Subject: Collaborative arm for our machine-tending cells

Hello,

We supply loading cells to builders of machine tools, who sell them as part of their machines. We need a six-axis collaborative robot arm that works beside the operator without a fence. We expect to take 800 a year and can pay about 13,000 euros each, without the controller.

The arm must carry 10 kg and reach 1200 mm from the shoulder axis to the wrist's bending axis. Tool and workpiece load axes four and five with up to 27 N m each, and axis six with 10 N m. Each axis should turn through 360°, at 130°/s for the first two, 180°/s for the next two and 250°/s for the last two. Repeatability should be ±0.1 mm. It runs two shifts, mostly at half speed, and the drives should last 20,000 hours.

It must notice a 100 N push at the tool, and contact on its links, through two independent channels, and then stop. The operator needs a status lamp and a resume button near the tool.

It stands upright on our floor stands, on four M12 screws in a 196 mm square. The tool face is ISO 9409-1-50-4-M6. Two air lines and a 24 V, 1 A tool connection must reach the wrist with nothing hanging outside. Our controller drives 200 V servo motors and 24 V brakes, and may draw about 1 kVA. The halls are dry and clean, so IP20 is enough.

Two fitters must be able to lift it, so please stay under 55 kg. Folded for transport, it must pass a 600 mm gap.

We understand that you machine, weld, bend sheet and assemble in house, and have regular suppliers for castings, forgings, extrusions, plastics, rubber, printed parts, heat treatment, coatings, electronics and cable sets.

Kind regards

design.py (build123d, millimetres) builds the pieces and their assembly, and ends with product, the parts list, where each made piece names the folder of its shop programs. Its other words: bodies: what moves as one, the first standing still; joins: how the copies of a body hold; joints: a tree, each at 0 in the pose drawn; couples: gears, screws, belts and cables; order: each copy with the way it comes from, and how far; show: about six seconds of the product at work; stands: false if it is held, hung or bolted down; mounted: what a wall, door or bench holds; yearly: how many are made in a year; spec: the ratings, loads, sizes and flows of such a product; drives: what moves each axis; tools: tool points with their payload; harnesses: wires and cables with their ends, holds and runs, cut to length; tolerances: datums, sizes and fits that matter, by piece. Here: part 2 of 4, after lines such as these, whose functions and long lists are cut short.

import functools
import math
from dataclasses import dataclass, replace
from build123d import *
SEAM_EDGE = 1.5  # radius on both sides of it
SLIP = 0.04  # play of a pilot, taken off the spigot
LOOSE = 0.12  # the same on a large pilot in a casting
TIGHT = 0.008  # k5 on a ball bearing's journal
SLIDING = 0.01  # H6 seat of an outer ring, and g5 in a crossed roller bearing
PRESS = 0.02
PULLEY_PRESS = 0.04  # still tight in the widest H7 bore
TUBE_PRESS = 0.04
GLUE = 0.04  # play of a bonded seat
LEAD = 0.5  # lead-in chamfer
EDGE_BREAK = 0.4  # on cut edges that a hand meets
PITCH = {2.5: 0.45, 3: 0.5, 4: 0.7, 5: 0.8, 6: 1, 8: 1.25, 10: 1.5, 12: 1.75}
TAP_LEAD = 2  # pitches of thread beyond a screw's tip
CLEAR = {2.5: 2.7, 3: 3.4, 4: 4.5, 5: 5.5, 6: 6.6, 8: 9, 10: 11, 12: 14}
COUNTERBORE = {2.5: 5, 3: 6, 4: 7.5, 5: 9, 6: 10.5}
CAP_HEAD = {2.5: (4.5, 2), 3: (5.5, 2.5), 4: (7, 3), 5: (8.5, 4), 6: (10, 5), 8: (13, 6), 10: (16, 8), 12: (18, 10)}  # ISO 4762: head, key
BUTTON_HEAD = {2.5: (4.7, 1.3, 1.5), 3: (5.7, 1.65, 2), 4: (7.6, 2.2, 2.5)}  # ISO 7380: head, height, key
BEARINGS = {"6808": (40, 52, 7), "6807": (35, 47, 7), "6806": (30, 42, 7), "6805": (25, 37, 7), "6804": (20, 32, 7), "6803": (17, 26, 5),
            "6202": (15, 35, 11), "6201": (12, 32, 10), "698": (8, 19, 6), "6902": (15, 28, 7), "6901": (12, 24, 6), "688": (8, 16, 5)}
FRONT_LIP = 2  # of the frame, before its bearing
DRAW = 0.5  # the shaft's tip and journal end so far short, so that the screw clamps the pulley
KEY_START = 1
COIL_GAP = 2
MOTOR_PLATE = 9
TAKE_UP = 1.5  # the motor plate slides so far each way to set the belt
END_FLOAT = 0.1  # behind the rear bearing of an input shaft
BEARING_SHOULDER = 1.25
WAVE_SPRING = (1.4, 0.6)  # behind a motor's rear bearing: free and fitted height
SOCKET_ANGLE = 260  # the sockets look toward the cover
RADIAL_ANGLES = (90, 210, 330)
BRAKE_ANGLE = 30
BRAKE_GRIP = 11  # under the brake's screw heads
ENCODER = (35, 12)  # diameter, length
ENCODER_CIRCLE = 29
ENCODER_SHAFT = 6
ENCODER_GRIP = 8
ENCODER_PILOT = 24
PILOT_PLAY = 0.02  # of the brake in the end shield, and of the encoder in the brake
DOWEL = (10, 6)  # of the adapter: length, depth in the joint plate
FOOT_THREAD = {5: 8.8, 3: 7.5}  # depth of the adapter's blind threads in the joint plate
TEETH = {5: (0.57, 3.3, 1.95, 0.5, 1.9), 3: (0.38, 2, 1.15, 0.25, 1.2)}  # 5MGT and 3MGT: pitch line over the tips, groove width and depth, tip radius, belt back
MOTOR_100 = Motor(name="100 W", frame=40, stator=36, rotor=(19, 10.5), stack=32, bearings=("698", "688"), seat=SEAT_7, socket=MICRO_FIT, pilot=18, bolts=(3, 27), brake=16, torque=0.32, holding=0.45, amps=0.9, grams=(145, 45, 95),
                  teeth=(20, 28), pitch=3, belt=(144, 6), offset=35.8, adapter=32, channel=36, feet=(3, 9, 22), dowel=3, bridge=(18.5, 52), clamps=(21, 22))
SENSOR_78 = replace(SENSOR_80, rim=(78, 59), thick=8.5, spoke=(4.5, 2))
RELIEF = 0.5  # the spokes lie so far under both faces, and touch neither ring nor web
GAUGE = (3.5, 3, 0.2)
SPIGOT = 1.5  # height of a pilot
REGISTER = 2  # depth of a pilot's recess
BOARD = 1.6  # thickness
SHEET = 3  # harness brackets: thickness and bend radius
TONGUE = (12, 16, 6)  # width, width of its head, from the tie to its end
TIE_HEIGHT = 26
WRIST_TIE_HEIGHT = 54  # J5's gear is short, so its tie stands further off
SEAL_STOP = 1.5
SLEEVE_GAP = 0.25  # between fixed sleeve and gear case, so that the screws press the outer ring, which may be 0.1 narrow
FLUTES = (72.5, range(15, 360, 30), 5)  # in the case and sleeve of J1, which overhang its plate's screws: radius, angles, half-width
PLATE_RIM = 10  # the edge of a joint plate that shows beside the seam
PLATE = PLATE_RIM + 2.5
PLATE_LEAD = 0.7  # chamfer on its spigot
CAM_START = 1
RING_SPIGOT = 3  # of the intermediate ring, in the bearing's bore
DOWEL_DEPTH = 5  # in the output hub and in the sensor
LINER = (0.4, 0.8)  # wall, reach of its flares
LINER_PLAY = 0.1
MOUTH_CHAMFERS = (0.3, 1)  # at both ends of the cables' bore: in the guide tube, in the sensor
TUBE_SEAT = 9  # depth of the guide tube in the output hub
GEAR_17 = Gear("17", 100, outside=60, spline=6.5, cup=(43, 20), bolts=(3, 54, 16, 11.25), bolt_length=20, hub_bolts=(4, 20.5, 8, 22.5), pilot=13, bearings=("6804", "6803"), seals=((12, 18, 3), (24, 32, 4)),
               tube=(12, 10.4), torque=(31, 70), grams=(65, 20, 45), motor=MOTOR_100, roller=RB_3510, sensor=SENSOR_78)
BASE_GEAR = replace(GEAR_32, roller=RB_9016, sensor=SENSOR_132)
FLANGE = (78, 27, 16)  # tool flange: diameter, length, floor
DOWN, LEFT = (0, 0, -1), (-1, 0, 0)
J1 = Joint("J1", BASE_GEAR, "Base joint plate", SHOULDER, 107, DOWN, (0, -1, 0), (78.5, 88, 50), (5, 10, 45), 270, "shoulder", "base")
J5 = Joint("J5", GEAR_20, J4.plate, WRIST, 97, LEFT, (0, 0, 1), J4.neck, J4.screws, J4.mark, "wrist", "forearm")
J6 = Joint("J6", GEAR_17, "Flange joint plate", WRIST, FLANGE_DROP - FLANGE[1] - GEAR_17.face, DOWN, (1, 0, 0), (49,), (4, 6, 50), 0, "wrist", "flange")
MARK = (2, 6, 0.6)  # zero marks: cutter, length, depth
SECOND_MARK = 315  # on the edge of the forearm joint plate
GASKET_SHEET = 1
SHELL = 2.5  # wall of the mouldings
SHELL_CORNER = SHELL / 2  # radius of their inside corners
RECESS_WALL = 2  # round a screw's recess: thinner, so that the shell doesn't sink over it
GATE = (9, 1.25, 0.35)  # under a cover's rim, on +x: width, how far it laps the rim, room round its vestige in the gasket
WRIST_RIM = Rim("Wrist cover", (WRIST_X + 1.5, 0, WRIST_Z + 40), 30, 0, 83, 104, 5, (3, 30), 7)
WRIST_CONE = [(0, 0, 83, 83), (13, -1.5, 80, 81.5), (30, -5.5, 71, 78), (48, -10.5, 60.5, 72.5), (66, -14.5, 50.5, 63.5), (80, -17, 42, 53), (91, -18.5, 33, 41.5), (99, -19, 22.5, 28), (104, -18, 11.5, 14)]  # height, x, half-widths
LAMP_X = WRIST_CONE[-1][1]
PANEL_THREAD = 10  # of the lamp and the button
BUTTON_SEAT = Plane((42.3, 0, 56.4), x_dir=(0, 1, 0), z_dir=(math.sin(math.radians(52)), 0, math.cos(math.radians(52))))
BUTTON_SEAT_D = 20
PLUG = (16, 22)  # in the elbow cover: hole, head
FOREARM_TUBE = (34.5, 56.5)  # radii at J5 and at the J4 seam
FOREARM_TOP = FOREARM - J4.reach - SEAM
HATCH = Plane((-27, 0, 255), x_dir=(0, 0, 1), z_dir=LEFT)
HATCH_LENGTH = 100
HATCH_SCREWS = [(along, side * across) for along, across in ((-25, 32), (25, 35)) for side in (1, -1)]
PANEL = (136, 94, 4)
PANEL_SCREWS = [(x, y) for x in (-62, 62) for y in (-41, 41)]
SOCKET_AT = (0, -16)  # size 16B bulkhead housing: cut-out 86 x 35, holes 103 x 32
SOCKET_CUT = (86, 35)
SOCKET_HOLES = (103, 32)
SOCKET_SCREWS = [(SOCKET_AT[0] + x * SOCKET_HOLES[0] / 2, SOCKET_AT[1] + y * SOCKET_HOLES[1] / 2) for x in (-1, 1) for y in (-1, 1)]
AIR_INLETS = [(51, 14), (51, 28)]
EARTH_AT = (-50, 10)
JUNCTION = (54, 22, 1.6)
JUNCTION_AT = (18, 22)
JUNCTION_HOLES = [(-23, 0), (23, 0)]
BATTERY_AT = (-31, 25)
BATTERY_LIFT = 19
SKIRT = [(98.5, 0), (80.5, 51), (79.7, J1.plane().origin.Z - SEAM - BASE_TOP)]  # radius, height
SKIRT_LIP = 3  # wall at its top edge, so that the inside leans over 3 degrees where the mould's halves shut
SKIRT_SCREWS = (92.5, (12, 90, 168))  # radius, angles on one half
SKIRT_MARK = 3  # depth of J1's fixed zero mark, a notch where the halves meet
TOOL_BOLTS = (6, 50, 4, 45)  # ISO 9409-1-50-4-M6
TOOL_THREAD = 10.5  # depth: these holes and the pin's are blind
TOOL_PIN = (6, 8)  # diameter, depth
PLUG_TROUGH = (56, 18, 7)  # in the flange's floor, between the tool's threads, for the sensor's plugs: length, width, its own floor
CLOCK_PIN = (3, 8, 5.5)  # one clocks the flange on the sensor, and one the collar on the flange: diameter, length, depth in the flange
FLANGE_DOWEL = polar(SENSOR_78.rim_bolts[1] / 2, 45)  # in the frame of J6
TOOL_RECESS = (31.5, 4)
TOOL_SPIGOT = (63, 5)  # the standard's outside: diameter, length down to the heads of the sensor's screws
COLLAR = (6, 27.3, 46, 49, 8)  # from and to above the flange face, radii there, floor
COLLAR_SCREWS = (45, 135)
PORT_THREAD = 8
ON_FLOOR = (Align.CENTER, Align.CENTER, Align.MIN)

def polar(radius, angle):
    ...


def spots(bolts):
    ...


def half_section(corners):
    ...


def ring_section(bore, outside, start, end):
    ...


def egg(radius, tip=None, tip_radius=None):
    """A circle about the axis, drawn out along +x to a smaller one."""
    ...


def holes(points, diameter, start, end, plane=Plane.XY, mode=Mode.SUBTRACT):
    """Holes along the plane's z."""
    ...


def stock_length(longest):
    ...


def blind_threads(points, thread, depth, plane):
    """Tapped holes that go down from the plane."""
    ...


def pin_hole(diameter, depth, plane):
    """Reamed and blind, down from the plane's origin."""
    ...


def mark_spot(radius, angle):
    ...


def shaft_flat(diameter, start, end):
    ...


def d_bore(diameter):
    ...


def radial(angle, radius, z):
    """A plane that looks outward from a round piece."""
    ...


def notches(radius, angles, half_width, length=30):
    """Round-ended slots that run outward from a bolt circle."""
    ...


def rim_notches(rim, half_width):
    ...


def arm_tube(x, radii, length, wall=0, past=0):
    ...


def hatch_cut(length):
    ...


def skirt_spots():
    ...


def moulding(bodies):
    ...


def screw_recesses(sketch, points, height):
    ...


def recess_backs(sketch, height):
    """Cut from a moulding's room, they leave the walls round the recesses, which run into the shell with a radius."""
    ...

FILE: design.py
def cone_sections(wall):
    sections = []
    for k, (z, x, long, wide) in enumerate(WRIST_CONE):
        below, above = WRIST_CONE[max(k - 1, 0)], WRIST_CONE[min(k + 1, len(WRIST_CONE) - 1)]
        lean = 0 if k == 0 else 90 if above[0] == z else math.degrees(math.atan2(below[2] + below[3] - above[2] - above[3], 2 * (above[0] - below[0])))
        inward, down = polar(wall, lean)
        with BuildSketch(Plane((x, 0, z - down))) as section:
            Ellipse(long - inward, wide - inward) if wide == long else Ellipse(wide - inward, long - inward, rotation=90)
        sections.append(section.sketch)
    return sections


@functools.cache
def wrist_cover_bodies():
    rim = WRIST_RIM
    with BuildPart() as outer:
        loft(cone_sections(0))
        screw_recesses(rim_notches(rim, rim.pocket), spots(rim.bolts), rim.height)
        extrude(BUTTON_SEAT * egg(BUTTON_SEAT_D / 2), 6, dir=(0, 0, 1), mode=Mode.SUBTRACT)
        holes([(LAMP_X, 0)], PANEL_THREAD + 0.2, rim.height - SHELL, rim.height)
    with BuildPart() as room:
        loft(cone_sections(SHELL))
        recess_backs(rim_notches(rim, rim.pocket + RECESS_WALL), rim.height)
        extrude(BUTTON_SEAT.offset(-SHELL - 0.5) * egg(BUTTON_SEAT_D / 2), 6, dir=(0, 0, 1), mode=Mode.SUBTRACT)
    return outer.part, room.part


def make_wrist_cover():
    with BuildPart() as cover:
        add(moulding(wrist_cover_bodies()))
        holes([(0, 0)], PANEL_THREAD + 0.2, 1, -6, BUTTON_SEAT)
    return cover.part


def skirt_section(wall):
    outline = [(r - thick, z) for (r, z), thick in zip(SKIRT, (wall, wall, SKIRT_LIP if wall else 0))]
    with BuildSketch(Plane.XZ) as section:
        Polygon((0, 0), *outline, (0, SKIRT[-1][1]), align=None)
        fillet(section.vertices().sort_by_distance(outline[1])[0], 40 + wall)
    return section.sketch


@functools.cache
def skirt_bodies():
    radius, angles = SKIRT_SCREWS
    with BuildPart() as outer:
        revolve(skirt_section(0), Axis.Z, 180)
        split(bisect_by=Plane((0, 0.1, 0), z_dir=(0, *polar(1, -0.6))))
        screw_recesses(notches(radius, angles, 5.5), skirt_spots()[:3], 60)
        with Locations((0, 0, SKIRT[-1][1])):
            Box(2 * SKIRT[0][0], MARK[0] + 1, 2 * SKIRT_MARK, mode=Mode.SUBTRACT)
    with BuildPart() as room:
        revolve(skirt_section(SHELL), Axis.Z)
        recess_backs(notches(radius, angles, 5.5 + RECESS_WALL), 60)
    return outer.part, room.part


def make_skirt_half():
    return moulding(skirt_bodies())


def hatch_notches(half_width):
    with BuildSketch() as sketch:
        with Locations(*[(x, y + math.copysign(10, y)) for x, y in HATCH_SCREWS]):
            SlotCenterToCenter(20, 2 * half_width, rotation=90)
    return sketch.sketch


def hatch_body(wall):
    with BuildPart() as body:
        with BuildSketch():
            Rectangle(HATCH_LENGTH - 0.6 - 2 * wall, 120)
        extrude(amount=30, taper=1)
        add(HATCH.location.inverse() * arm_tube(0, FOREARM_TUBE, FOREARM_TOP, wall), mode=Mode.INTERSECT)
    return body.part


@functools.cache
def forearm_plate_bodies():
    with BuildPart() as outer:
        add(hatch_body(0))
        screw_recesses(hatch_notches(5.5), HATCH_SCREWS, 30)
    with BuildPart() as room:
        add(hatch_body(SHELL))
        fillet([edge for edge in room.edges() if edge.center().Z > 0.01 and abs(edge.center().X) > HATCH_LENGTH / 4], SHELL_CORNER)
        recess_backs(hatch_notches(5.5 + RECESS_WALL), 30)
        add(hatch_body(0) - hatch_cut(HATCH_LENGTH - 0.4))
    return outer.part, room.part


def make_forearm_plate():
    return moulding(forearm_plate_bodies())


def make_gasket(rim):
    """A relief in its outer edge leaves the cover's gate free; the rim seals behind it."""
    width, lap, room = GATE
    with BuildPart() as gasket:
        with BuildSketch():
            Circle(rim.radius)
            Circle(rim.radius - 4.5, mode=Mode.SUBTRACT)
            add(rim_notches(rim, 5))
            Circle(rim.radius - 0.2, mode=Mode.INTERSECT)
            with Locations((rim.radius, 0)):
                SlotCenterToCenter(width, 2 * (lap + room), rotation=90, mode=Mode.SUBTRACT)
        extrude(amount=GASKET_SHEET)
        holes(spots(rim.bolts), CLEAR[3], 0, GASKET_SHEET)
    return gasket.part


# ---------------------------------------------------------------- tool flange and collar: z = 0 is the flange face
def tool_flange_section():
    (outside, length, floor), (recess, depth), (spigot, foot) = FLANGE, TOOL_RECESS, TOOL_SPIGOT
    shoulder, room = COLLAR[0] + COLLAR[4], SENSOR_78.web[1] / 2
    return [(0, depth), (recess / 2, depth), (recess / 2, 0, LEAD), (spigot / 2, 0, LEAD), (spigot / 2, foot), (outside / 2 - SLIP / 2, foot, LEAD), (outside / 2 - SLIP / 2, shoulder), (outside / 2 + 2.5, shoulder), (outside / 2 + 2.5, length + REGISTER, LEAD),
            (SENSOR_78.rim[0] / 2, length + REGISTER, LEAD), (SENSOR_78.rim[0] / 2, length), (room, length, LEAD), (room, floor), (0, floor)]


FLANGE_GRIP = 18  # under the heads of the flange's screws


def clock_pin_planes():
    """The mouths of their holes in the flange: for the sensor, for the collar."""
    x, y = FLANGE_DOWEL
    return Plane((x, -y, FLANGE[1])), radial(90, FLANGE[0] / 2, COLLAR[0] + COLLAR[4] - 2.5)


def make_tool_flange():
    face, pin = Plane((0, 0, 0), x_dir=(1, 0, 0), z_dir=DOWN), Plane((0, -TOOL_BOLTS[1] / 2, 0), z_dir=DOWN)
    with BuildPart() as flange:
        revolve(half_section(tool_flange_section()), Axis.Z)
        with BuildSketch(Plane.XY.offset(PLUG_TROUGH[2])):
            SlotOverall(*PLUG_TROUGH[:2])
        extrude(amount=FLANGE[2], mode=Mode.SUBTRACT)
        blind_threads(spots(TOOL_BOLTS), TOOL_BOLTS[0], TOOL_THREAD, face)
        pin_hole(*TOOL_PIN, pin)
        for plane in clock_pin_planes():
            pin_hole(CLOCK_PIN[0], CLOCK_PIN[2], plane)
        chamfer([mouth for mouth in flange.edges().group_by(Axis.Z)[0] if mouth.radius < COUNTERBORE[4]], EDGE_BREAK)
        holes(spots(SENSOR_78.rim_bolts), CLEAR[4], 0, FLANGE[1])
        holes(spots(SENSOR_78.rim_bolts), COUNTERBORE[4], 0, FLANGE[1] - FLANGE_GRIP)  # they notch the spigot's edge
    return flange.part


def wrist_collar_section():
    low, high, small, large, floor = COLLAR
    return [(FLANGE[0] / 2, low, 0.3), (small, low, 1.5), (large, high, LEAD), (large - 4, high, LEAD), (large - 5, low + floor), (FLANGE[0] / 2, low + floor, LEAD)]


def collar_screw_planes():
    return [radial(angle, FLANGE[0] / 2, COLLAR[0] + COLLAR[4] / 2 + 0.5) for angle in COLLAR_SCREWS]


COLLAR_MARK = (0, -COLLAR[3] + 1.5)
COLLAR_NOTCH = 4.3  # depth


def collar_notch():
    """It takes the flange's pin, which puts the zero mark in line with the tool's pin hole."""
    diameter, length, depth = CLOCK_PIN
    with BuildSketch() as notch:
        with Locations((0, FLANGE[0] / 2)):
            SlotCenterToCenter(2 * (length - depth), diameter + SLIP, rotation=90)
    return notch.sketch


def make_wrist_collar():
    with BuildPart() as collar:
        revolve(half_section(wrist_collar_section()), Axis.Z)
        for plane in collar_screw_planes():
            holes([(0, 0)], 4, -1, 12, plane)
        extrude(Plane.XY.offset(COLLAR[0] + COLLAR[4]) * collar_notch(), -COLLAR_NOTCH, mode=Mode.SUBTRACT)
        with Locations(COLLAR_MARK):
            Box(MARK[0], 3, COLLAR[1], align=(Align.CENTER, Align.MAX, Align.MIN), mode=Mode.SUBTRACT)
    return collar.part


# ---------------------------------------------------------------- the made pieces of a joint, in the joint's frame
def bearing_bore(number):
    _, outside, width = BEARINGS[number]
    return outside + SLIDING, width


def adapter_feet(motor):
    _, x, y = motor.feet
    return [(-x, -y), (x, -y), (x, y), (-x, y)]


def adapter_dowels(motor):
    return [(0, side * motor.feet[2]) for side in (1, -1)]


def motor_bolts(motor):
    return spots((*motor.bolts, 4, 45))


def clamp_spots(motor):
    x, y = motor.clamps
    return [(x, y), (x, -y)]


def adapter_bracket(motor):
    """Thread, reach and half-span of the bracket's two screws, and its tongue's distance from the axis."""
    return (4, 37, 7, 7.5) if motor.pitch == 5 else (3, 25, 7, 5.5)


def tie_height(joint):
    return WRIST_TIE_HEIGHT if joint is J5 else TIE_HEIGHT


def inner_bracket(joint):
    return *adapter_bracket(joint.gear.motor), tie_height(joint)


def bracket_spots(motor):
    """J6 has one, for a tie mount."""
    _, reach, span, *_ = adapter_bracket(motor)
    return [(-reach, side * span) for side in ((1,) if motor is MOTOR_100 else (1, -1))]


def hub_dowels(gear):
    return [(side * gear.sensor.board.circle / 2, 0) for side in (1, -1)]


def plate_boss(gear):
    """Diameter of what stands inside the circular spline."""
    return gear.cup[0] - 2


def plate_passage(gear):
    """Diameter between the front bearing and the seal."""
    return min(BEARINGS[gear.bearings[0]][1] - 2 * BEARING_SHOULDER, gear.seals[1][1] - 2)


def plate_marks(joint):
    return [joint.mark, SECOND_MARK] if joint.plate == J5.plate else [joint.mark]


def plate_mark(joint, angle, out=0):
    edge = egg(*joint.neck).wire().distance_to_with_closest_points(Edge.make_line((0, 0), polar(2 * joint.neck[1], angle)))[1]
    return mark_spot(edge.length + out, angle)


def make_joint_plate(joint):
    """No hole but the sealed bore passes through it inside the O-ring."""
    gear, motor, thread, bolt = joint.gear, joint.gear.motor, joint.screws[0], joint.gear.bolts[0]
    (seat, width), (_, seal, depth) = bearing_bore(gear.bearings[0]), gear.seals[1]
    back, passage, register = Plane((0, 0, -PLATE), x_dir=(1, 0, 0), z_dir=DOWN), plate_passage(gear) / 2, gear.outside / 2
    with BuildPart() as plate:
        extrude(egg(*joint.outline), PLATE if joint.hidden else PLATE_RIM, dir=DOWN)
        if joint.hidden:
            chamfer(plate.edges().group_by(Axis.Z)[-1], PLATE_LEAD)
        else:
            extrude(egg(*(size - SLIP for size in joint.mouth)), PLATE, dir=DOWN)
            chamfer(plate.edges().group_by(Axis.Z)[0], PLATE_LEAD)
            fillet(plate.edges().group_by(Axis.Z)[-1], SEAM_EDGE)
            holes(joint.screw_spots, COUNTERBORE[thread], 0, -thread)
            holes([plate_mark(joint, angle) for angle in plate_marks(joint)], MARK[0], 0, -PLATE_RIM)
        holes(joint.screw_spots, CLEAR[thread], 0, -PLATE)
        revolve(half_section([(plate_boss(gear) / 2, 0), (register + LEAD, 0), (register, -LEAD), (register, -SPIGOT), (plate_boss(gear) / 2, -SPIGOT)]), Axis.Z, mode=Mode.SUBTRACT)
        revolve(half_section([(0, 0), (seal / 2 + 0.3, 0), (seal / 2, -0.3), (seal / 2, -depth), (passage, -depth), (passage, width - PLATE),
                              (seat / 2, width - PLATE), (seat / 2, 0.3 - PLATE), (seat / 2 + 0.3, -PLATE), (0, -PLATE)]), Axis.Z, mode=Mode.SUBTRACT)
        holes(spots(gear.bolts), CLEAR[bolt], 0, -PLATE)
        holes(spots(gear.bolts), COUNTERBORE[bolt], 0, -bolt, back)
        blind_threads(adapter_feet(motor), motor.feet[0], FOOT_THREAD[motor.feet[0]], back)
        holes(adapter_dowels(motor), motor.dowel, 0, -DOWEL[1], back)
        holes(adapter_dowels(motor), motor.dowel - 0.2, 0, -DOWEL[1] - 1, back)
    return plate.part


def adapter_egg(motor):
    return egg(motor.adapter, motor.offset + motor.frame / 2, motor.frame / 2)


def bridge_circle(motor, gap=0):
    edge, radius = motor.bridge
    return Pos(edge + gap - radius, 0) * egg(radius)


def adapter_outline(motor):
    with BuildSketch() as outline:
        add(adapter_egg(motor))
        split(bisect_by=Plane.YZ.offset(round(motor.offset) + 3), keep=Keep.BOTTOM)
    return outline.sketch


def make_motor_adapter(gear):
    """A bridge over the belt for the input shaft's rear bearing, on two rails that run on under the motor plate. z = 0 is its feet"""
    motor = gear.motor
    seat, width = bearing_bore(gear.bearings[1])
    room, height, floor = -motor.belt_room, -motor.adapter_height, -motor.belt_room - width - END_FLOAT
    with BuildPart() as adapter:
        extrude(adapter_outline(motor), -room, dir=DOWN)
        extrude(adapter_egg(motor) & bridge_circle(motor), -height, dir=DOWN)
        with BuildSketch():
            Rectangle(200, motor.channel)
        extrude(amount=room, mode=Mode.SUBTRACT)
        revolve(half_section([(0, room), (seat / 2 + 0.3, room), (seat / 2, room - 0.3), (seat / 2, floor), (seat / 2 - BEARING_SHOULDER, floor), (seat / 2 - BEARING_SHOULDER, floor - 0.2),
                              (gear.tube[0] / 2 + 0.25, floor - 0.2), (gear.tube[0] / 2 + 0.25, height), (0, height)]), Axis.Z, mode=Mode.SUBTRACT)
        holes(clamp_spots(motor), motor.feet[0], 0, room)
        holes(adapter_feet(motor), CLEAR[motor.feet[0]], 0, height)
        holes(adapter_dowels(motor), motor.dowel_slip, 0, height)
        holes(bracket_spots(motor), adapter_bracket(motor)[0], room, height)
    return adapter.part


def motor_plate_outline(motor):
    return Pos(-motor.offset, 0) * (adapter_egg(motor) - bridge_circle(motor, TAKE_UP))


def motor_plate_slots(motor):
    with BuildSketch() as slots:
        with Locations((-motor.offset, 0)), Locations(*clamp_spots(motor)):
            SlotCenterToCenter(2 * TAKE_UP, CLEAR[motor.feet[0]])
    return slots.sketch


def make_motor_plate(motor):
    """It slides on the adapter's rails to set the belt, and comes off with the motor. z = 0 is the motor's face"""
    thread = motor.bolts[0]
    with BuildPart() as plate:
        extrude(motor_plate_outline(motor), MOTOR_PLATE, dir=(0, 0, 1))
        extrude(motor_plate_slots(motor), MOTOR_PLATE, mode=Mode.SUBTRACT)
        holes([(0, 0)], motor.pilot, 0, MOTOR_PLATE)
        holes(motor_bolts(motor), CLEAR[thread], 0, MOTOR_PLATE)
        holes(motor_bolts(motor), COUNTERBORE[thread], MOTOR_PLATE - thread, MOTOR_PLATE)
    return plate.part


def input_shaft_section(gear):
    """From the front: seats of wave generator, seal, front bearing, pulley and rear bearing, each with its shoulder."""
    (large, _, front_width), (small, _, rear_width) = (BEARINGS[number] for number in gear.bearings)
    (tube, seal, depth), track = gear.seals[0], gear.seals[1][0] / 2
    cam, front, pulley, rear, bore = (gear.cam_bore + PRESS) / 2, (large + TIGHT) / 2, (gear.pulley_bore + PULLEY_PRESS) / 2, (small + TIGHT) / 2, tube / 2 + 0.5
    stop, back = front_width - PLATE, -PLATE - gear.motor.belt_room
    return [(bore, gear.shaft_end - depth), (seal / 2, gear.shaft_end - depth), (seal / 2, gear.shaft_end, 0.3), (cam, gear.shaft_end, LEAD), (cam, CAM_START), (track, CAM_START), (track, stop, 0.4), (front, stop),
            (front, -PLATE, 0.3) if front - pulley > 1 else (front, LEAD - PLATE), (pulley, -PLATE), (pulley, back, 0.3), (rear, back), (rear, back - rear_width, 0.3), (bore, back - rear_width)]


def make_input_shaft(gear):
    """Hollow, with flats for the wave generator and the pulley, and a groove for the circlip"""
    groove, width = gear.circlip.groove
    with BuildPart() as shaft:
        revolve(half_section(input_shaft_section(gear)), Axis.Z)
        revolve(ring_section(groove, gear.cam_bore + 1, gear.cam_end, gear.cam_end + width), Axis.Z, mode=Mode.SUBTRACT)
        shaft_flat(gear.cam_bore, CAM_START, gear.shaft_end)
        shaft_flat(gear.pulley_bore, gear.back, -PLATE)
    return shaft.part


def gear_case_section(gear):
    roller, start, end = gear.roller, gear.spline_end, gear.length - REGISTER
    pilot, seat, stop = oring_bore(gear) / 2, (roller.outside + SLIDING) / 2, gear.length - roller.width
    small, large, shoulder = gear.outside / 2, max(gear.outside, roller.case) / 2, roller.outside / 2 - 4
    flare = [(small, start + 4), (large, start + 4 + min(large - small, gear.cup[1] - start - 7))] if large > small else []
    relief = [(shoulder, stop), (shoulder, gear.cup[1]), (pilot, gear.cup[1])] if shoulder > pilot else [(pilot, stop)]
    return [(small, start, 0.3), *flare, (large, end, LEAD), (seat, end, LEAD), (seat, stop), *relief, (pilot, start + ORING_GROOVE[1]), (pilot + ORING_GROOVE[0], start + ORING_GROOVE[1]), (pilot + ORING_GROOVE[0], start)]


def sleeve_screw(roller):
    """Its length, and how far it enters the gear case."""
    grip = REGISTER + roller.sleeve - roller.screws[0]
    length = stock_length(grip + 2.5 * roller.screws[0])
    return length, length - grip


def case_threads(gear):
    """Depths of the threads for the circular spline and for the fixed sleeve."""
    return gear.bolt_length + gear.bolts[0] - PLATE - gear.spline_end + TAP_LEAD * PITCH[gear.bolts[0]], sleeve_screw(gear.roller)[1] + TAP_LEAD * PITCH[gear.roller.screws[0]]


def make_gear_case(gear):
    """Between the circular spline and the crossed roller bearing"""
    with BuildPart() as case:
        revolve(half_section(gear_case_section(gear)), Axis.Z)
        blind_threads(spots(gear.bolts), gear.bolts[0], case_threads(gear)[0], Plane((0, 0, gear.spline_end), x_dir=(1, 0, 0), z_dir=DOWN))
        blind_threads(spots(gear.roller.bolts), gear.roller.bolts[0], case_threads(gear)[1], Plane.XY.offset(gear.length - REGISTER))
        if gear is BASE_GEAR:
            extrude(notches(*FLUTES), gear.length, mode=Mode.SUBTRACT)
    return case.part


def output_hub_section(gear):
    roller, start, end, seat = gear.roller, gear.cup[1], gear.length - RING_SPIGOT, (gear.tube[0] - TUBE_PRESS) / 2
    boss, collar, journal, stop = cup_boss(gear)[0] / 2, roller.seal[0] / 2, (roller.bore - SLIDING) / 2, gear.length - roller.width
    return [(seat, start, 0.3), (boss, start), (boss, start + 1), (collar, start + 1, 0.3), (collar, stop), (journal, stop), (journal, end, LEAD),
            (gear.tube[1] / 2, end), (gear.tube[1] / 2, start + TUBE_SEAT), (seat, start + TUBE_SEAT)]


def make_output_hub(gear):
    """Carries the flexspline and the guide tube; with the intermediate ring it clamps the bearing's inner ring"""
    front = Plane.XY.offset(gear.length - RING_SPIGOT)
    with BuildPart() as hub:
        revolve(half_section(output_hub_section(gear)), Axis.Z)
        holes(spots(gear.hub_bolts), CLEAR[gear.hub_bolts[0]], 0, gear.length)
        holes(hub_dowels(gear), gear.motor.dowel, 0, -DOWEL_DEPTH, front)
        holes(hub_dowels(gear), gear.motor.dowel - 0.2, 0, -DOWEL_DEPTH - 1, front)
    return hub.part


def fixed_sleeve_section(roller):
    thread, circle, *_ = roller.bolts
    seat, neck, flange, outside = roller.seal[1] / 2, (circle - COUNTERBORE[thread]) / 2, roller.sleeve - thread, roller.case / 2
    register, skirt = (roller.outside + SLIP) / 2, SLEEVE_GAP - REGISTER
    return [(seat, roller.sleeve, LEAD), (neck, roller.sleeve, 0.3), (neck, flange), (outside, flange, 0.3), (outside, skirt, 0.3), (register, skirt, 0.3), (register, 0),
            (seat - 1, 0), (seat - 1, SEAL_STOP), (seat, SEAL_STOP)]


def make_fixed_sleeve(roller):
    """Clamps the bearing's outer ring and holds the second seal. z = 0 is the bearing's front"""
    with BuildPart() as sleeve:
        revolve(half_section(fixed_sleeve_section(roller)), Axis.Z)
        holes(spots(roller.bolts), CLEAR[roller.bolts[0]], -REGISTER, roller.sleeve)
        if roller is BASE_GEAR.roller:
            extrude(notches(*FLUTES), roller.sleeve, both=True, mode=Mode.SUBTRACT)
    return sleeve.part


def intermediate_ring_section(gear, stock=0):
    end = gear.roller.nip - RING_SPIGOT - stock
    bore, pilot, spigot, track, top = gear.tube[1] / 2, (gear.pilot - SLIP) / 2, (gear.roller.bore - SLIP) / 2, gear.roller.seal[0] / 2, gear.roller.ring
    return [(bore, top + SPIGOT), (pilot, top + SPIGOT, 0.3), (pilot, top), (track, top, LEAD), (track, 0, LEAD), (spigot, 0), (spigot, end, LEAD + stock), (bore, end, 0.3 + stock)]


def make_intermediate_ring(gear):
    """Between the output hub and the sensor's hub; the second seal runs on it. Its spigot is ground to leave the nip with the bearing as measured"""
    with BuildPart() as ring:
        revolve(half_section(intermediate_ring_section(gear)), Axis.Z)
        holes(spots(gear.hub_bolts), CLEAR[gear.hub_bolts[0]], -RING_SPIGOT, gear.roller.ring)
        holes(hub_dowels(gear), gear.motor.dowel_slip, -RING_SPIGOT, gear.roller.ring)
    return ring.part


def torque_sensor_section(gear):
    bore, rim, thick = gear.tube[1] / 2, (gear.sensor.rim[0] - LOOSE) / 2, gear.sensor.thick
    return [(bore, thick, MOUTH_CHAMFERS[1]), (rim, thick, LEAD), (rim, 0, LEAD), (gear.pilot / 2, 0, 0.3), (gear.pilot / 2, REGISTER), (bore, REGISTER)]


def sensor_windows(sensor):
    end, across = sensor.slot_end
    with BuildSketch() as windows:
        Circle(sensor.rim[1] / 2)
        with PolarLocations(end - sensor.corner, 4), Locations((0, across), (0, -across)):
            SlotCenterToCenter(2 * sensor.corner, 2 * sensor.corner)
        Circle(sensor.hub / 2, mode=Mode.SUBTRACT)
        for angle in (0, 90):
            Rectangle(sensor.rim[0], sensor.spoke[0], rotation=angle, mode=Mode.SUBTRACT)
        fillet(windows.vertices().sort_by_distance((0, 0))[:8], sensor.corner)
    return windows.sketch


def spoke_reliefs(sensor):
    """Over the spokes' outer ends."""
    end, across = sensor.slot_end
    with BuildSketch() as reliefs:
        with PolarLocations(end, 4):
            Circle(across + RELIEF)
    return reliefs.sketch


def board_posts(board):
    return [(0, side * board.circle / 2) for side in (1, -1)]


def make_torque_sensor(gear):
    sensor, thread = gear.sensor, gear.sensor.rim_bolts[0]
    with BuildPart() as wheel:
        revolve(half_section(torque_sensor_section(gear)), Axis.Z)
        for z in (0, sensor.thick - RELIEF):
            revolve(ring_section(sensor.hub, sensor.rim[1], z, z + RELIEF), Axis.Z, mode=Mode.SUBTRACT)
            extrude(Plane.XY.offset(z) * spoke_reliefs(sensor), RELIEF, mode=Mode.SUBTRACT)
        extrude(sensor_windows(sensor), sensor.thick, mode=Mode.SUBTRACT)
        holes(spots(gear.hub_bolts), gear.hub_bolts[0], 0, sensor.thick)
        holes(spots(sensor.rim_bolts), CLEAR[thread] if sensor.from_gear else thread, 0, sensor.thick)
        if sensor.from_gear:
            holes(spots(sensor.rim_bolts), COUNTERBORE[thread], 0, thread)
        holes(hub_dowels(gear), gear.motor.dowel_slip, 0, sensor.thick)
        holes(board_posts(sensor.board), 2.5, 0, sensor.thick)
        if gear is J6.gear:
            holes([FLANGE_DOWEL], CLOCK_PIN[0], 0, sensor.thick)
    return wheel.part


def gauge_radius(sensor):
    return math.sqrt((sensor.hub / 2 + sensor.corner) ** 2 - sensor.slot_end[1] ** 2) + GAUGE[0] / 2


def gauge_places(sensor):
    """By spoke and side: on both flanks, next to the hub and at half height, where a tilting moment strains nothing.

    Torque stretches one of a pair and shortens the other; warmth and a pull along the spoke strain both alike, and cancel in their half bridge.
    """
    return {(k, side): Rot(0, 0, 90 * k) * Pos(gauge_radius(sensor), side * sensor.spoke[0] / 2, sensor.thick / 2) * Rot(-90 * side, 0, 0) for k in range(4) for side in (1, -1)}


def guide_tube_section(gear):
    outside, inside, start, end = gear.tube[0] / 2, gear.tube[1] / 2, gear.tube_start, gear.cup[1] + TUBE_SEAT
    return [(inside, end, 0.2), (outside, end, 0.3), (outside, start, 0.3), (inside, start, MOUTH_CHAMFERS[0])]


def make_guide_tube(gear):
    """Pressed into the output hub, it shuts the grease room on the inside and keeps the harness off the input shaft, whose seal runs on it"""
    with BuildPart() as tube:
        revolve(half_section(guide_tube_section(gear)), Axis.Z)
    return tube.part


def make_bore_liner(gear):
    """PTFE tube through the whole joint, flared onto the chamfers at both ends after fitting: the turning cables touch no steel"""
    (wall, flare), gap = LINER, LINER_PLAY / 2
    outside, slant, mitre = gear.tube[1] / 2 - gap, wall / math.sqrt(2), wall * math.tan(math.pi / 8)
    lip = [(outside, 0), (outside + flare, flare), (outside + flare - slant, flare + slant), (outside - wall, mitre)]
    start, end = gear.tube_start + MOUTH_CHAMFERS[0] + gap, gear.face - MOUTH_CHAMFERS[1] - gap
    with BuildPart() as liner:
        revolve(half_section([*((r, start - z) for r, z in lip), *((r, end + z) for r, z in reversed(lip))]), Axis.Z)
    return liner.part


def make_sensor_board(size):
    with BuildPart() as board:
        revolve(ring_section(size.bore, size.outside, 0, BOARD), Axis.Z)
        holes(board_posts(size), CLEAR[2.5], 0, BOARD)
    return board.part


# ---------------------------------------------------------------- harness brackets
LINK_BRACKETS = {"J1": (90, 45), "J2": (270, 100), "J3": (90, 100), "J5": (0, 85)}  # angle in the joint's frame; from the axis to the tie, at J1 to the tongue
BASE_TIE = (50, 18)  # under the web, and along the finger


def link_bracket(joint):
    """Thread, reach and half-span of the two screws that it shares with the sensor's rim."""
    thread, circle, count, _ = joint.gear.sensor.rim_bolts
    return thread, *polar(circle / 2, 180 / count)


def base_bracket():
    return *link_bracket(J1), LINK_BRACKETS["J1"][1], *BASE_TIE


def bracket_foot(thread, reach, span, start):
    """With a strip that runs in to x = start."""
    with BuildSketch() as foot:
        with Locations((reach, 0)):
            SlotCenterToCenter(2 * span, CLEAR[thread] + 4.6, rotation=90)
        with Locations((start, 0)):
            Rectangle(reach - start + 1, TONGUE[0], align=(Align.MIN, Align.CENTER))
        with Locations((reach, span), (reach, -span)):
            Circle(CLEAR[thread] / 2, mode=Mode.SUBTRACT)
    return foot.sketch


def bracket_tongue(start, tie):
    """Along x; the head keeps the cable tie on."""
    width, head, past = TONGUE
    with BuildSketch() as tongue:
        with Locations((start, 0)):
            Rectangle(tie + past - start - 1, width, align=(Align.MIN, Align.CENTER))
        with Locations((tie + past, 0)):
            RectangleRounded(3, head, 1, align=(Align.MAX, Align.CENTER))
    return tongue.sketch


def bracket_leg(height, finger=0):
    """x is the height over the foot's underside; a finger stands out sideways."""
    if not finger:
        return bracket_tongue(2 * SHEET, height)
    with BuildSketch() as leg:
        with Locations((2 * SHEET, 0)):
            Rectangle(height + TONGUE[0] / 2 - 2 * SHEET, TONGUE[0], align=(Align.MIN, Align.CENTER))
        add(Pos(height, 0) * Rot(0, 0, -90) * bracket_tongue(0, finger))
    return leg.sketch


def make_harness_bracket(thread, reach, span, tongue, *leg):
    with BuildPart() as bracket:
        extrude(bracket_foot(thread, reach, span, tongue + 2 * SHEET), SHEET)
        with BuildSketch(Plane.XZ):
            with Locations((tongue + 2 * SHEET, 2 * SHEET)):
                Circle(2 * SHEET)
                Circle(SHEET, mode=Mode.SUBTRACT)
                Rectangle(2 * SHEET, 2 * SHEET, align=Align.MAX, mode=Mode.INTERSECT)
        extrude(amount=TONGUE[0] / 2, both=True)
        extrude(Plane((tongue, 0, 0), x_dir=(0, 0, 1), z_dir=(1, 0, 0)) * bracket_leg(*leg), SHEET)
    return bracket.part


def link_bracket_blank(joint):
    thread, reach, span = link_bracket(joint)
    return bracket_foot(thread, reach, span, reach) + bracket_tongue(reach, LINK_BRACKETS[joint.name][1])


def make_link_bracket(joint):
    """A short flat strip; its tie lies in the mouth of the arm's tube, in sight and reach from the cap's opening."""
    with BuildPart() as bracket:
        extrude(link_bracket_blank(joint), SHEET)
    return bracket.part


# ---------------------------------------------------------------- the made pieces of a motor
def motor_frame_section(motor):
    seat, _ = bearing_bore(motor.bearings[0])
    pilot, bore, lip = (motor.pilot - SLIP) / 2, motor.stator / 2, motor.pilot / 2 - 1.5
    return [(lip, REGISTER), (pilot, REGISTER, 0.3), (pilot, 0), (motor.frame / 2, 0, LEAD), (motor.frame / 2, motor.frame_end, 0.3), (bore, motor.frame_end, LEAD), (bore, -motor.wall - COIL_GAP),
            (bore - 1, -motor.wall - COIL_GAP), (bore - 1, -motor.wall), (seat / 2, -motor.wall, 0.3), (seat / 2, -FRONT_LIP), (lip, -FRONT_LIP)]


def radial_screw_planes(motor, diameter=None):
    return [radial(angle, (diameter or motor.frame) / 2, motor.radial_z) for angle in RADIAL_ANGLES]


def make_motor_frame(motor):
    with BuildPart() as frame:
        revolve(half_section(motor_frame_section(motor)), Axis.Z)
        holes(motor_bolts(motor), motor.bolts[0], 0, -motor.wall)
        for plane in radial_screw_planes(motor):
            holes([(0, 0)], CLEAR[2.5], 1, -5, plane)
        with Locations(radial(SOCKET_ANGLE, motor.frame / 2, motor.stator_end + motor.socket.slot)):
            Box(motor.socket.slot, 40, 12, align=(Align.CENTER, Align.MAX, Align.CENTER), mode=Mode.SUBTRACT)
    return frame.part


def end_shield_section(motor):
    seat, _ = bearing_bore(motor.bearings[1])
    spigot, front = (motor.stator - SLIP) / 2, motor.shield_end + motor.shield
    return [(seat / 2, front, 0.3), (spigot, front, 0.3), (spigot, motor.frame_end), (motor.frame / 2, motor.frame_end, 0.3), (motor.frame / 2, motor.shield_end, 0.3),
            (motor.brake_pilot / 2, motor.shield_end, 0.3), (motor.brake_pilot / 2, motor.frame_end - WAVE_SPRING[1]), (seat / 2, motor.frame_end - WAVE_SPRING[1])]


def brake_bolts(motor):
    return spots((2.5, motor.brake_circle, 3, BRAKE_ANGLE))


RADIAL_THREAD = 5


def make_end_shield(motor):
    with BuildPart() as shield:
        revolve(half_section(end_shield_section(motor)), Axis.Z)
        holes(brake_bolts(motor), 2.5, motor.shield_end, motor.shield_end + motor.shield)
        for plane in radial_screw_planes(motor, motor.stator):
            blind_threads([(0, 0)], 2.5, RADIAL_THREAD, plane)
    return shield.part


def motor_shaft_section(motor):
    seat, end, body = (motor.journal + TIGHT) / 2, motor.shaft_end / 2 - 0.005, motor.rotor[1] / 2
    front, neck, brake = motor.washer_z - DRAW, -FRONT_LIP - DRAW, motor.shield_end - motor.brake
    back, inner = brake - ENCODER[1] + 3, motor.shield_end + motor.shield
    return [(0, front), (end, front, LEAD), (end, neck), (seat, neck, 0.3), (seat, -motor.wall), (body, -motor.wall, 0.3), (body, inner, round(body - seat - 0.9, 1)), (seat, inner), (seat, motor.shield_end + 1, 0.3),
            (end, motor.shield_end + 1), (end, brake + 1), (ENCODER_SHAFT / 2, brake + 1), (ENCODER_SHAFT / 2, back, 0.3), (0, back)]


def keyway(motor):
    """The middle of its floor."""
    _, length, depth, _ = motor.seat.key
    return radial(0, motor.shaft_end / 2 - depth, KEY_START + length / 2)


def key_outline(seat):
    with BuildSketch() as outline:
        SlotOverall(seat.key[1], seat.key[0], rotation=90)
    return outline.sketch


def make_motor_shaft(motor):
    """With a keyway and an end thread for the pulley, and a flat for the brake's hub."""
    with BuildPart() as shaft:
        revolve(half_section(motor_shaft_section(motor)), Axis.Z)
        extrude(keyway(motor) * key_outline(motor.seat), motor.seat.key[0], mode=Mode.SUBTRACT)
        blind_threads([(0, 0)], motor.seat.screw[0], motor.seat.thread_depth, Plane.XY.offset(motor.washer_z - DRAW))
        shaft_flat(motor.shaft_end, motor.shield_end - motor.brake, motor.shield_end)
    return shaft.part


# ---------------------------------------------------------------- connector panel and junction board
JUNCTION_POSTS = [(JUNCTION_AT[0] + x, JUNCTION_AT[1] + y) for x, y in JUNCTION_HOLES]
PANEL_THREADS = {4: SOCKET_SCREWS + [EARTH_AT], 3: [BATTERY_AT], 2.5: JUNCTION_POSTS}

def panel_blank():
    with BuildSketch() as blank:
        RectangleRounded(*PANEL[:2], 5)
        with Locations(SOCKET_AT):
            RectangleRounded(*SOCKET_CUT, 2, mode=Mode.SUBTRACT)
        with Locations(*PANEL_SCREWS):
            Circle(CLEAR[4] / 2, mode=Mode.SUBTRACT)
    return blank.sketch


def make_connector_panel():
    with BuildPart() as panel:
        extrude(panel_blank(), PANEL[2])
        for thread, points in {**PANEL_THREADS, PORT_THREAD: AIR_INLETS}.items():
            holes(points, thread, 0, PANEL[2])
    return panel.part


def make_junction_board():
    with BuildPart() as board:
        Box(*JUNCTION, align=ON_FLOOR)
        holes(JUNCTION_HOLES, CLEAR[2.5], 0, JUNCTION[2])
    return board.part


# ---------------------------------------------------------------- bought: the parts of a strain wave unit
CUP_WALL = 0.5
ORING_CORD = 1
ORING_GROOVE = (1.4, 0.8)  # width, depth


def oring_bore(gear):
    return gear.cup[0] + 3


def cup_boss(gear):
    """Diameter and thickness of the flexspline's boss."""
    return round(2 * gear.cup[0] / 3), round(gear.cup[0] / 20, 1)


def make_circular_spline(gear):
    groove, (width, depth) = oring_bore(gear) + ORING_CORD, ORING_GROOVE
    with BuildPart() as ring:
        revolve(ring_section(gear.cup[0] + 0.2, gear.outside - SLIP, -SPIGOT, gear.spline_end), Axis.Z)
        revolve(ring_section(gear.cup[0] + 0.2, oring_bore(gear) - SLIDING, gear.spline_end, gear.cam_end), Axis.Z)
        revolve(ring_section(groove - width, groove + width, -SPIGOT, depth - SPIGOT), Axis.Z, mode=Mode.SUBTRACT)
        holes(spots(gear.bolts), CLEAR[gear.bolts[0]], -SPIGOT, gear.spline)
    return ring.part


def make_roller_ring(roller, outer):
    """Rollers and seals are drawn as one with the rings"""
    race, middle, seat = roller.pitch / 2 + 0.03 * outer, roller.width / 2, (roller.outside if outer else roller.bore) / 2
    with BuildPart() as ring:
        revolve(half_section([(seat, 0, 0.3), (seat, roller.width, 0.3), (race, roller.width), (race, middle + 2), (race + 2, middle), (race, middle - 2), (race, 0)]), Axis.Z)
    return ring.part


def make_flexspline(gear):
    (cup, length), (boss, thick), bore = gear.cup, cup_boss(gear), (gear.tube[0] + SLIP) / 2
    with BuildPart() as spline:
        revolve(half_section([(cup / 2, CAM_START), (cup / 2, length), (bore, length), (bore, length - thick), (boss / 2, length - thick), (boss / 2, length - CUP_WALL),
                              (cup / 2 - CUP_WALL, length - CUP_WALL), (cup / 2 - CUP_WALL, CAM_START)]), Axis.Z)
        holes(spots(gear.hub_bolts), CLEAR[gear.hub_bolts[0]], length - thick, length)
    return spline.part


def make_wave_generator(gear):
    radius = gear.cup[0] / 2 - CUP_WALL - 0.05
    with BuildPart() as cam:
        revolve(half_section([(0, CAM_START), (radius, CAM_START), (radius, gear.cam_end, LEAD), (0, gear.cam_end)]), Axis.Z)
        extrude(d_bore(gear.cam_bore), gear.cam_end, mode=Mode.SUBTRACT)
    return cam.part


def make_circlip(clip):
    """Its gap lies opposite the shaft's flat. Of even width between its lugs"""
    bore, (lug, eye) = clip.groove[0], clip.lug
    eyes = [(-(bore + lug) / 2, side * (lug + eye) / 2) for side in (1, -1)]
    with BuildPart() as ring:
        with BuildSketch():
            Circle(bore / 2 + clip.back)
            with Locations(*eyes):
                RectangleRounded(lug, lug, eye / 2)
                Circle(eye / 2, mode=Mode.SUBTRACT)
            Circle(bore / 2, mode=Mode.SUBTRACT)
            Rectangle(bore, eye, align=(Align.MAX, Align.CENTER), mode=Mode.SUBTRACT)
        extrude(amount=clip.thick)
    return ring.part


def make_lip_seal(shaft, seat, width):
    lip, outside = shaft / 2 - 0.2, seat / 2 + 0.02
    wall = min(1.2, (outside - lip) / 4)
    with BuildPart() as seal:
        revolve(half_section([(outside, 0), (outside, width), (lip + 0.8 * wall, width), (lip, 1.2), (lip + 0.7 * wall, 0.4), (lip + 1.5 * wall, 0.4), (lip + 1.7 * wall, width - wall),
                              (outside - wall, width - wall), (outside - wall, 0)]), Axis.Z)
    return seal.part


def make_oring(gear):
    with BuildPart() as ring:
        Torus((oring_bore(gear) + ORING_CORD) / 2, ORING_CORD / 2)
    return ring.part


def make_gauge():
    with BuildPart() as gauge:
        Box(*GAUGE, align=ON_FLOOR)
    return gauge.part


BUSH = (3, 6, 1.5)  # in the J6 sensor: bore, length in the hub, thickness of its flange


def make_cable_bush():
    (bore, length, flange), seat = BUSH, GEAR_17.tube[1] / 2 + 0.15
    with BuildPart() as bush:
        revolve(half_section([(bore / 2, -length, LEAD), (seat, -length, LEAD), (seat, 0), (seat + 2, 0), (seat + 2, flange), (bore / 2, flange, LEAD)]), Axis.Z)
    return bush.part


TIE_MOUNT = (8, 13, 5, 1.5)  # width, length, height, floor


def make_tie_mount():
    width, length, height, floor = TIE_MOUNT
    with BuildPart() as mount:
        Box(width, length, height, align=ON_FLOOR)
        with Locations((0, 0, height - 1.4)):
            Box(3, length, 1.2, mode=Mode.SUBTRACT)
        holes([(0, 0)], COUNTERBORE[3], floor, height)
        holes([(0, 0)], CLEAR[3], 0, floor)
    return mount.part


# ---------------------------------------------------------------- bought: the parts of a motor
def make_ball_bearing(number, outer):
    """Sealed on both sides; balls and seals are drawn as one with the outer ring, and run in the inner ring's groove"""
    bore, outside, width = BEARINGS[number]
    ring = 0.317 * (outside - bore)
    inside, lip, middle = (bore + ring) / 2 + 0.03 * outer, (outside - ring) / 2, width / 2
    race = [(inside, middle + 0.6), (inside - 0.6, middle), (inside, middle - 0.6)]
    with BuildPart() as bearing:
        if outer:
            revolve(half_section([(outside / 2, 0), (outside / 2, width), (lip, width), (lip, width - 0.3), (inside, width - 0.3), *race, (inside, 0.3), (lip, 0.3), (lip, 0)]), Axis.Z)
        else:
            revolve(half_section([(bore / 2, 0), (bore / 2, width), (inside, width), *race, (inside, 0)]), Axis.Z)
    return bearing.part


def make_wave_spring(number):
    """Drawn flat, and 0.2 into the bearing that it presses"""
    return make_washer(BEARINGS[number][1] - 4, BEARINGS[number][1] - 0.3, WAVE_SPRING[1] + 0.2)


ENCODER_SOCKET = radial(SOCKET_ANGLE, ENCODER[0] / 2 + 4, -ENCODER[1] / 2)


def motor_sockets(motor):
    """The mouths of the power, brake and encoder sockets."""
    brake_end = motor.shield_end - motor.brake
    return (radial(SOCKET_ANGLE, motor.frame / 2 + motor.socket.out, motor.stator_end + motor.socket.slot / 2), radial(SOCKET_ANGLE, motor.frame / 2 + 4.5, brake_end + 6), Plane(Pos(0, 0, brake_end) * ENCODER_SOCKET.location))


def plug_socket(mouth, outside, inside):
    with Locations(mouth):
        Box(*outside, align=(Align.CENTER, Align.CENTER, Align.MAX))
        Box(*inside, align=(Align.CENTER, Align.CENTER, Align.MAX), mode=Mode.SUBTRACT)


def make_stator(motor):
    body, (width, depth) = motor.socket.slot - 0.4, motor.socket.room
    with BuildPart() as stator:
        revolve(ring_section(motor.rotor[0] + 1, motor.stator - GLUE, motor.stator_end, motor.stator_end + motor.stack), Axis.Z)
        plug_socket(motor_sockets(motor)[0], (body, body, motor.socket.out + 5), (width, width, depth))
    return stator.part


def make_rotor(motor):
    with BuildPart() as rotor:
        revolve(ring_section(motor.rotor[1] + GLUE, motor.rotor[0], motor.stator_end + 3, motor.stator_end + motor.stack - 3), Axis.Z)
    return rotor.part


ENCODER_BOLTS = [(side * ENCODER_CIRCLE / 2, 0) for side in (1, -1)]


def make_brake(motor):
    front, back = motor.shield_end, motor.shield_end - motor.brake
    with BuildPart() as brake:
        revolve(ring_section(motor.shaft_end + 6, motor.frame - 2, back, front), Axis.Z)
        revolve(ring_section(motor.shaft_end + 3, motor.brake_pilot - PILOT_PLAY, front - 1, front + SPIGOT), Axis.Z)
        holes([(0, 0)], ENCODER_PILOT, back, back + REGISTER)
        plug_socket(motor_sockets(motor)[1], (8, 6.5, 7), (6.1, 4.8, 4.7))  # JST PH 2
        holes([(0, 0)], motor.brake_circle - 5, front - 2, front - 5.2)
        holes(brake_bolts(motor), CLEAR[2.5], back, front)
        holes(brake_bolts(motor), COUNTERBORE[2.5], back, front - BRAKE_GRIP)
        holes(ENCODER_BOLTS, 2.5, back, back + 6)
    return brake.part


def make_brake_disc(motor):
    front = motor.shield_end
    with BuildPart() as disc:
        holes([(0, 0)], motor.brake_circle - 6, front - 2.1, front - 5.1, mode=Mode.ADD)
        holes([(0, 0)], motor.shaft_end + 5, front - 1.5, front - 9, mode=Mode.ADD)
        extrude(Plane.XY.offset(front) * d_bore(motor.shaft_end + 0.02), -10, mode=Mode.SUBTRACT)
    return disc.part


def make_encoder():
    with BuildPart() as encoder:
        holes([(0, 0)], ENCODER[0], 0, -ENCODER[1], mode=Mode.ADD)
        plug_socket(ENCODER_SOCKET, (10.8, 6.2, 6), (9.1, 4.5, 3.2))  # JST GH 6
        holes([(0, 0)], ENCODER_PILOT - PILOT_PLAY, 0, SPIGOT, mode=Mode.ADD)
        holes([(0, 0)], 22, SPIGOT, 2 - ENCODER[1])
        holes(ENCODER_BOLTS, CLEAR[2.5], 0, -ENCODER[1])
        holes(ENCODER_BOLTS, COUNTERBORE[2.5], -ENCODER_GRIP, -ENCODER[1])
    return encoder.part


def make_code_disc():
    bore = (ENCODER_SHAFT + GLUE) / 2
    with BuildPart() as disc:
        revolve(half_section([(bore, -1), (5, -1), (5, -6), (10, -6), (10, -7), (bore, -7)]), Axis.Z)
    return disc.part


def pulley_teeth(motor, wheel):
    """Its outline: round grooves that flare into rounded tips."""
    _, width, depth, tip, _ = TEETH[motor.pitch]
    with BuildSketch() as outline:
        Circle(motor.tip_radius(wheel))
        with PolarLocations(motor.tip_radius(wheel) - depth + width / 2, motor.teeth[wheel]):
            Circle(width / 2, mode=Mode.SUBTRACT)
        fillet(outline.vertices(), tip)
    return outline.sketch


def make_input_pulley(gear):
    """Its flange guides one edge of the belt, and the motor pulley's the other; its hub holds the front bearing."""
    motor, flange = gear.motor, -PLATE - 1.6
    with BuildPart() as pulley:
        extrude(Plane.XY.offset(flange) * pulley_teeth(motor, 1), motor.belt_room - 2.6, dir=DOWN)
        holes([(0, 0)], 2 * motor.tip_radius(1) + 3, flange, flange + 1, mode=Mode.ADD)
        holes([(0, 0)], BEARINGS[gear.bearings[0]][0] + 2.5, flange, -PLATE, mode=Mode.ADD)
        extrude(d_bore(gear.pulley_bore), gear.back, mode=Mode.SUBTRACT)
    return pulley.part


def make_motor_pulley(motor):
    start, end, seat = MOTOR_PLATE + 1, motor.pulley_end, motor.seat
    with BuildPart() as pulley:
        extrude(Plane.XY.offset(start) * pulley_teeth(motor, 0), end - start, dir=(0, 0, 1))
        holes([(0, 0)], 2 * motor.tip_radius(0) + 4, start, start + 0.7, mode=Mode.ADD)
        revolve(half_section([(0, -FRONT_LIP), (seat.hub / 2, -FRONT_LIP, 1), (seat.hub / 2, start), (0, start)]), Axis.Z)
        holes([(0, 0)], motor.shaft_end, -FRONT_LIP, end)
        holes([(0, 0)], seat.washer[1] + 0.6, motor.washer_z, end)
        with Locations((0, 0, -FRONT_LIP)):
            Box(motor.shaft_end / 2 + seat.key[3], seat.key[0], end + FRONT_LIP, align=(Align.MIN, Align.CENTER, Align.MIN), mode=Mode.SUBTRACT)
    return pulley.part


def make_key(seat):
    with BuildPart() as key:
        extrude(key_outline(seat), seat.key[0])
    return key.part


def make_belt(motor):
    """Its back without the teeth"""
    outline = lambda back: egg(motor.tip_radius(1) + back, motor.offset + motor.tip_radius(0) + back, motor.tip_radius(0) + back)
    with BuildPart() as belt:
        extrude(outline(TEETH[motor.pitch][4]), motor.belt[1], dir=DOWN)
        extrude(outline(0), motor.belt[1], dir=DOWN, mode=Mode.SUBTRACT)
    return belt.part


# ---------------------------------------------------------------- bought: fasteners and fittings
def key_socket(key, top, depth):
    with BuildSketch(Plane.XY.offset(top), mode=Mode.PRIVATE) as hexagon:
        RegularPolygon(key / 2, 6, major_radius=False)
    extrude(hexagon.sketch, -depth, mode=Mode.SUBTRACT)


def make_cap_screw(thread, length):
    head, key = CAP_HEAD[thread]
    with BuildPart() as screw:
        revolve(half_section([(0, -length), (thread / 2, -length, min(0.12 * thread, 0.6)), (thread / 2, 0), (head / 2, 0), (head / 2, thread, 0.1 * thread), (0, thread)]), Axis.Z)
        key_socket(key, thread, 0.55 * thread)
    return screw.part


def make_button_screw(thread, length):
    head, height, key = BUTTON_HEAD[thread]
    with BuildPart() as screw:
        revolve(half_section([(0, -length), (thread / 2, -length, 0.12 * thread), (thread / 2, 0), (head / 2, 0), (head / 2, 0.15 * height), (0.45 * head, 0.45 * height), (0.25 * head, height), (0, height)]), Axis.Z)
        key_socket(key, height, 0.6 * height)
    return screw.part


def make_set_screw(thread, length):
    with BuildPart() as screw:
        revolve(half_section([(0, -length), (thread / 2, -length, 0.12 * thread), (thread / 2, 0), (0, 0)]), Axis.Z)
        key_socket(thread / 2, 0, thread / 2)
    return screw.part


def make_dowel(diameter, length):
    with BuildPart() as pin:
        revolve(half_section([(0, 0), (diameter / 2, 0, 0.4), (diameter / 2, length, 0.4), (0, length)]), Axis.Z)
    return pin.part


def make_washer(bore, outside, thick):
    with BuildPart() as washer:
        revolve(ring_section(bore, outside, 0, thick), Axis.Z)
    return washer.part


def make_panel_nut():
    with BuildPart() as nut:
        with BuildSketch():
            RegularPolygon(6.5, 6, major_radius=False)
            Circle(PANEL_THREAD / 2, mode=Mode.SUBTRACT)
        extrude(amount=-2.5)
    return nut.part


PANEL_BODY = 12  # how far the lamp and the button reach in


def make_lamp():
    with BuildPart() as lamp:
        with BuildSketch(Plane.XZ):
            with BuildLine():
                Polyline((0, 8), (0, -PANEL_BODY), (PANEL_THREAD / 2, -PANEL_BODY), (PANEL_THREAD / 2, 0), (9, 0), (8.5, 1.2), (7, 1.2))
                RadiusArc((7, 1.2), (0, 8), -7)
            make_face()
        revolve(axis=Axis.Z)
    return lamp.part


def make_button():
    with BuildPart() as button:
        revolve(half_section([(0, -PANEL_BODY), (PANEL_THREAD / 2, -PANEL_BODY), (PANEL_THREAD / 2, 0), (9, 0), (9, 2, 1.2), (5.5, 2), (5.5, 1.5), (5, 1.5), (5, 2.6, LEAD), (0, 2.6)]), Axis.Z)
    return button.part


def make_hole_plug():
    hole, head = PLUG[0] / 2, PLUG[1] / 2
    with BuildPart() as plug:
        revolve(half_section([(0, 1.6), (head, 1.2, 0.8), (head, -0.45), (hole, -0.25), (hole, -SHELL - 0.3), (hole + 0.8, -SHELL - 0.35), (hole - 1, -6), (hole - 2, -6), (hole - 2, -0.5), (0, -0.5)]), Axis.Z)
    return plug.part


PORT_LENGTH = 15


def make_port(bore):
    """A bulkhead air union (through bore) or the M8 tool socket, screwed in from outside."""
    with BuildPart() as port:
        with BuildSketch():
            RegularPolygon(5, 6, major_radius=False)
        extrude(amount=3)
        holes([(0, 0)], PORT_THREAD, -PORT_LENGTH, 7, mode=Mode.ADD)
        holes([(0, 0)], bore or 6, -PORT_LENGTH if bore else 1, 7)
    return port.part


def make_base_socket():
    with BuildPart() as housing:
        with BuildSketch():
            RectangleRounded(SOCKET_HOLES[0] + 10, 43, 4)
        extrude(amount=4)
        with BuildSketch():
            RectangleRounded(SOCKET_HOLES[0] - 10, 43, 5)
        extrude(amount=29)
        holes([(x, 19) for x in (-32, 32)], 6, -26, 26, Plane.XZ, Mode.ADD)  # pegs for the hood's levers
        with BuildSketch():
            RectangleRounded(*SOCKET_CUT, 2)
        extrude(amount=29, mode=Mode.SUBTRACT)
        holes([(x - SOCKET_AT[0], y - SOCKET_AT[1]) for x, y in SOCKET_SCREWS], CLEAR[4], 0, 4)
    return housing.part


INSERT_BACK = -5


def make_socket_insert():
    with BuildPart() as insert:
        with BuildSketch(Plane.XY.offset(INSERT_BACK)):
            RectangleRounded(71, 33, 2)
        extrude(amount=31)
        with BuildSketch(Plane.XY.offset(12)):
            RectangleRounded(*SOCKET_CUT, 2)
        extrude(amount=3)
        with BuildSketch(Plane.XY.offset(16)):
            RectangleRounded(68, 30, 1)
        extrude(amount=12, mode=Mode.SUBTRACT)
    return insert.part


def make_battery():
    with BuildPart() as cell:
        holes([(0, BATTERY_LIFT)], 14.5, -25, 25, Plane.YZ, Mode.ADD)
    return cell.part


def make_battery_clip():
    with BuildPart() as clip:
        Box(16, 17.5, BATTERY_LIFT + 3, align=ON_FLOOR)
        holes([(0, BATTERY_LIFT)], 14.46, -9, 9, Plane.YZ)
        holes([(0, 0)], CLEAR[3], 0, BATTERY_LIFT)
        holes([(0, 0)], 6.5, 2, BATTERY_LIFT)
    return clip.part


# ---------------------------------------------------------------- where each copy lies, what holds it, and when it is fitted
PIECES, PLACES, BODIES, JOINS = {}, {}, {"base": []}, []
WHITE, BLUE, WHITE_PLASTIC = "#f4f6f8 paint", "#0f6fc6 plastic", "#eef1f7 plastic"
FLIP = Rot(180, 0, 0)


def made(name, material, finish, **words):
    PIECES[name] = {"folder": name.lower().replace(" ", "_"), "material": material, "finish": finish, **words}
    return name


def bought(name, article, **words):
    PIECES[name] = {"bought": article, **words}
    return name


def put(piece, place, body):
    """One more copy of a piece; gives the copy's name."""
    PLACES.setdefault(piece, []).append(place)
    name = f"{piece}-{len(PLACES[piece])}"
    BODIES.setdefault(body, []).append(name)
    return name


def placed(piece, shape):
    return [place * shape for place in PLACES[piece]]


def point(place, *local):
    return [round(v, 3) for v in (place * Pos(*local)).position]


def way(place, *local):
    return [round(v, 6) for v in (place * Pos(*local)).position - place.position]


def step(copies, place, travel):
    """The copies come along the place's z: from above it, or from below if the travel is negative."""
    return {"put": [copies] if isinstance(copies, str) else copies, "from": way(place, 0, 0, math.copysign(1, travel)), "travel": abs(travel)}


def screws(thread, length, place, points, z, body, up=False, kind="Screw"):
    """Heads bear at z, and the shanks point down the place's z, or up it.

    In the drives and links they are of class 12.9, and set with threadlocker, which also seals the sensor hubs' threads; it isn't listed as a join
    """
    standard = {"Screw": "ISO4762", "Cover screw": "ISO4762", "Button screw": "ISO7380", "Set screw": "ISO4026"}[kind]
    finish = "blackened steel" if kind in ("Screw", "Set screw") else "stainless steel"
    piece = bought(f"{kind} M{thread}x{length}", f"{standard} M{thread}x{length}", finish=finish)
    return [put(piece, place * Pos(x, y, z) * (FLIP if up else Pos()), body) for x, y in points]


def tapped(thread, start, end, male=False, pitch=None):
    return {"male": male, "d": thread, "pitch": pitch or PITCH[thread], "from": list(start), "to": list(end)}
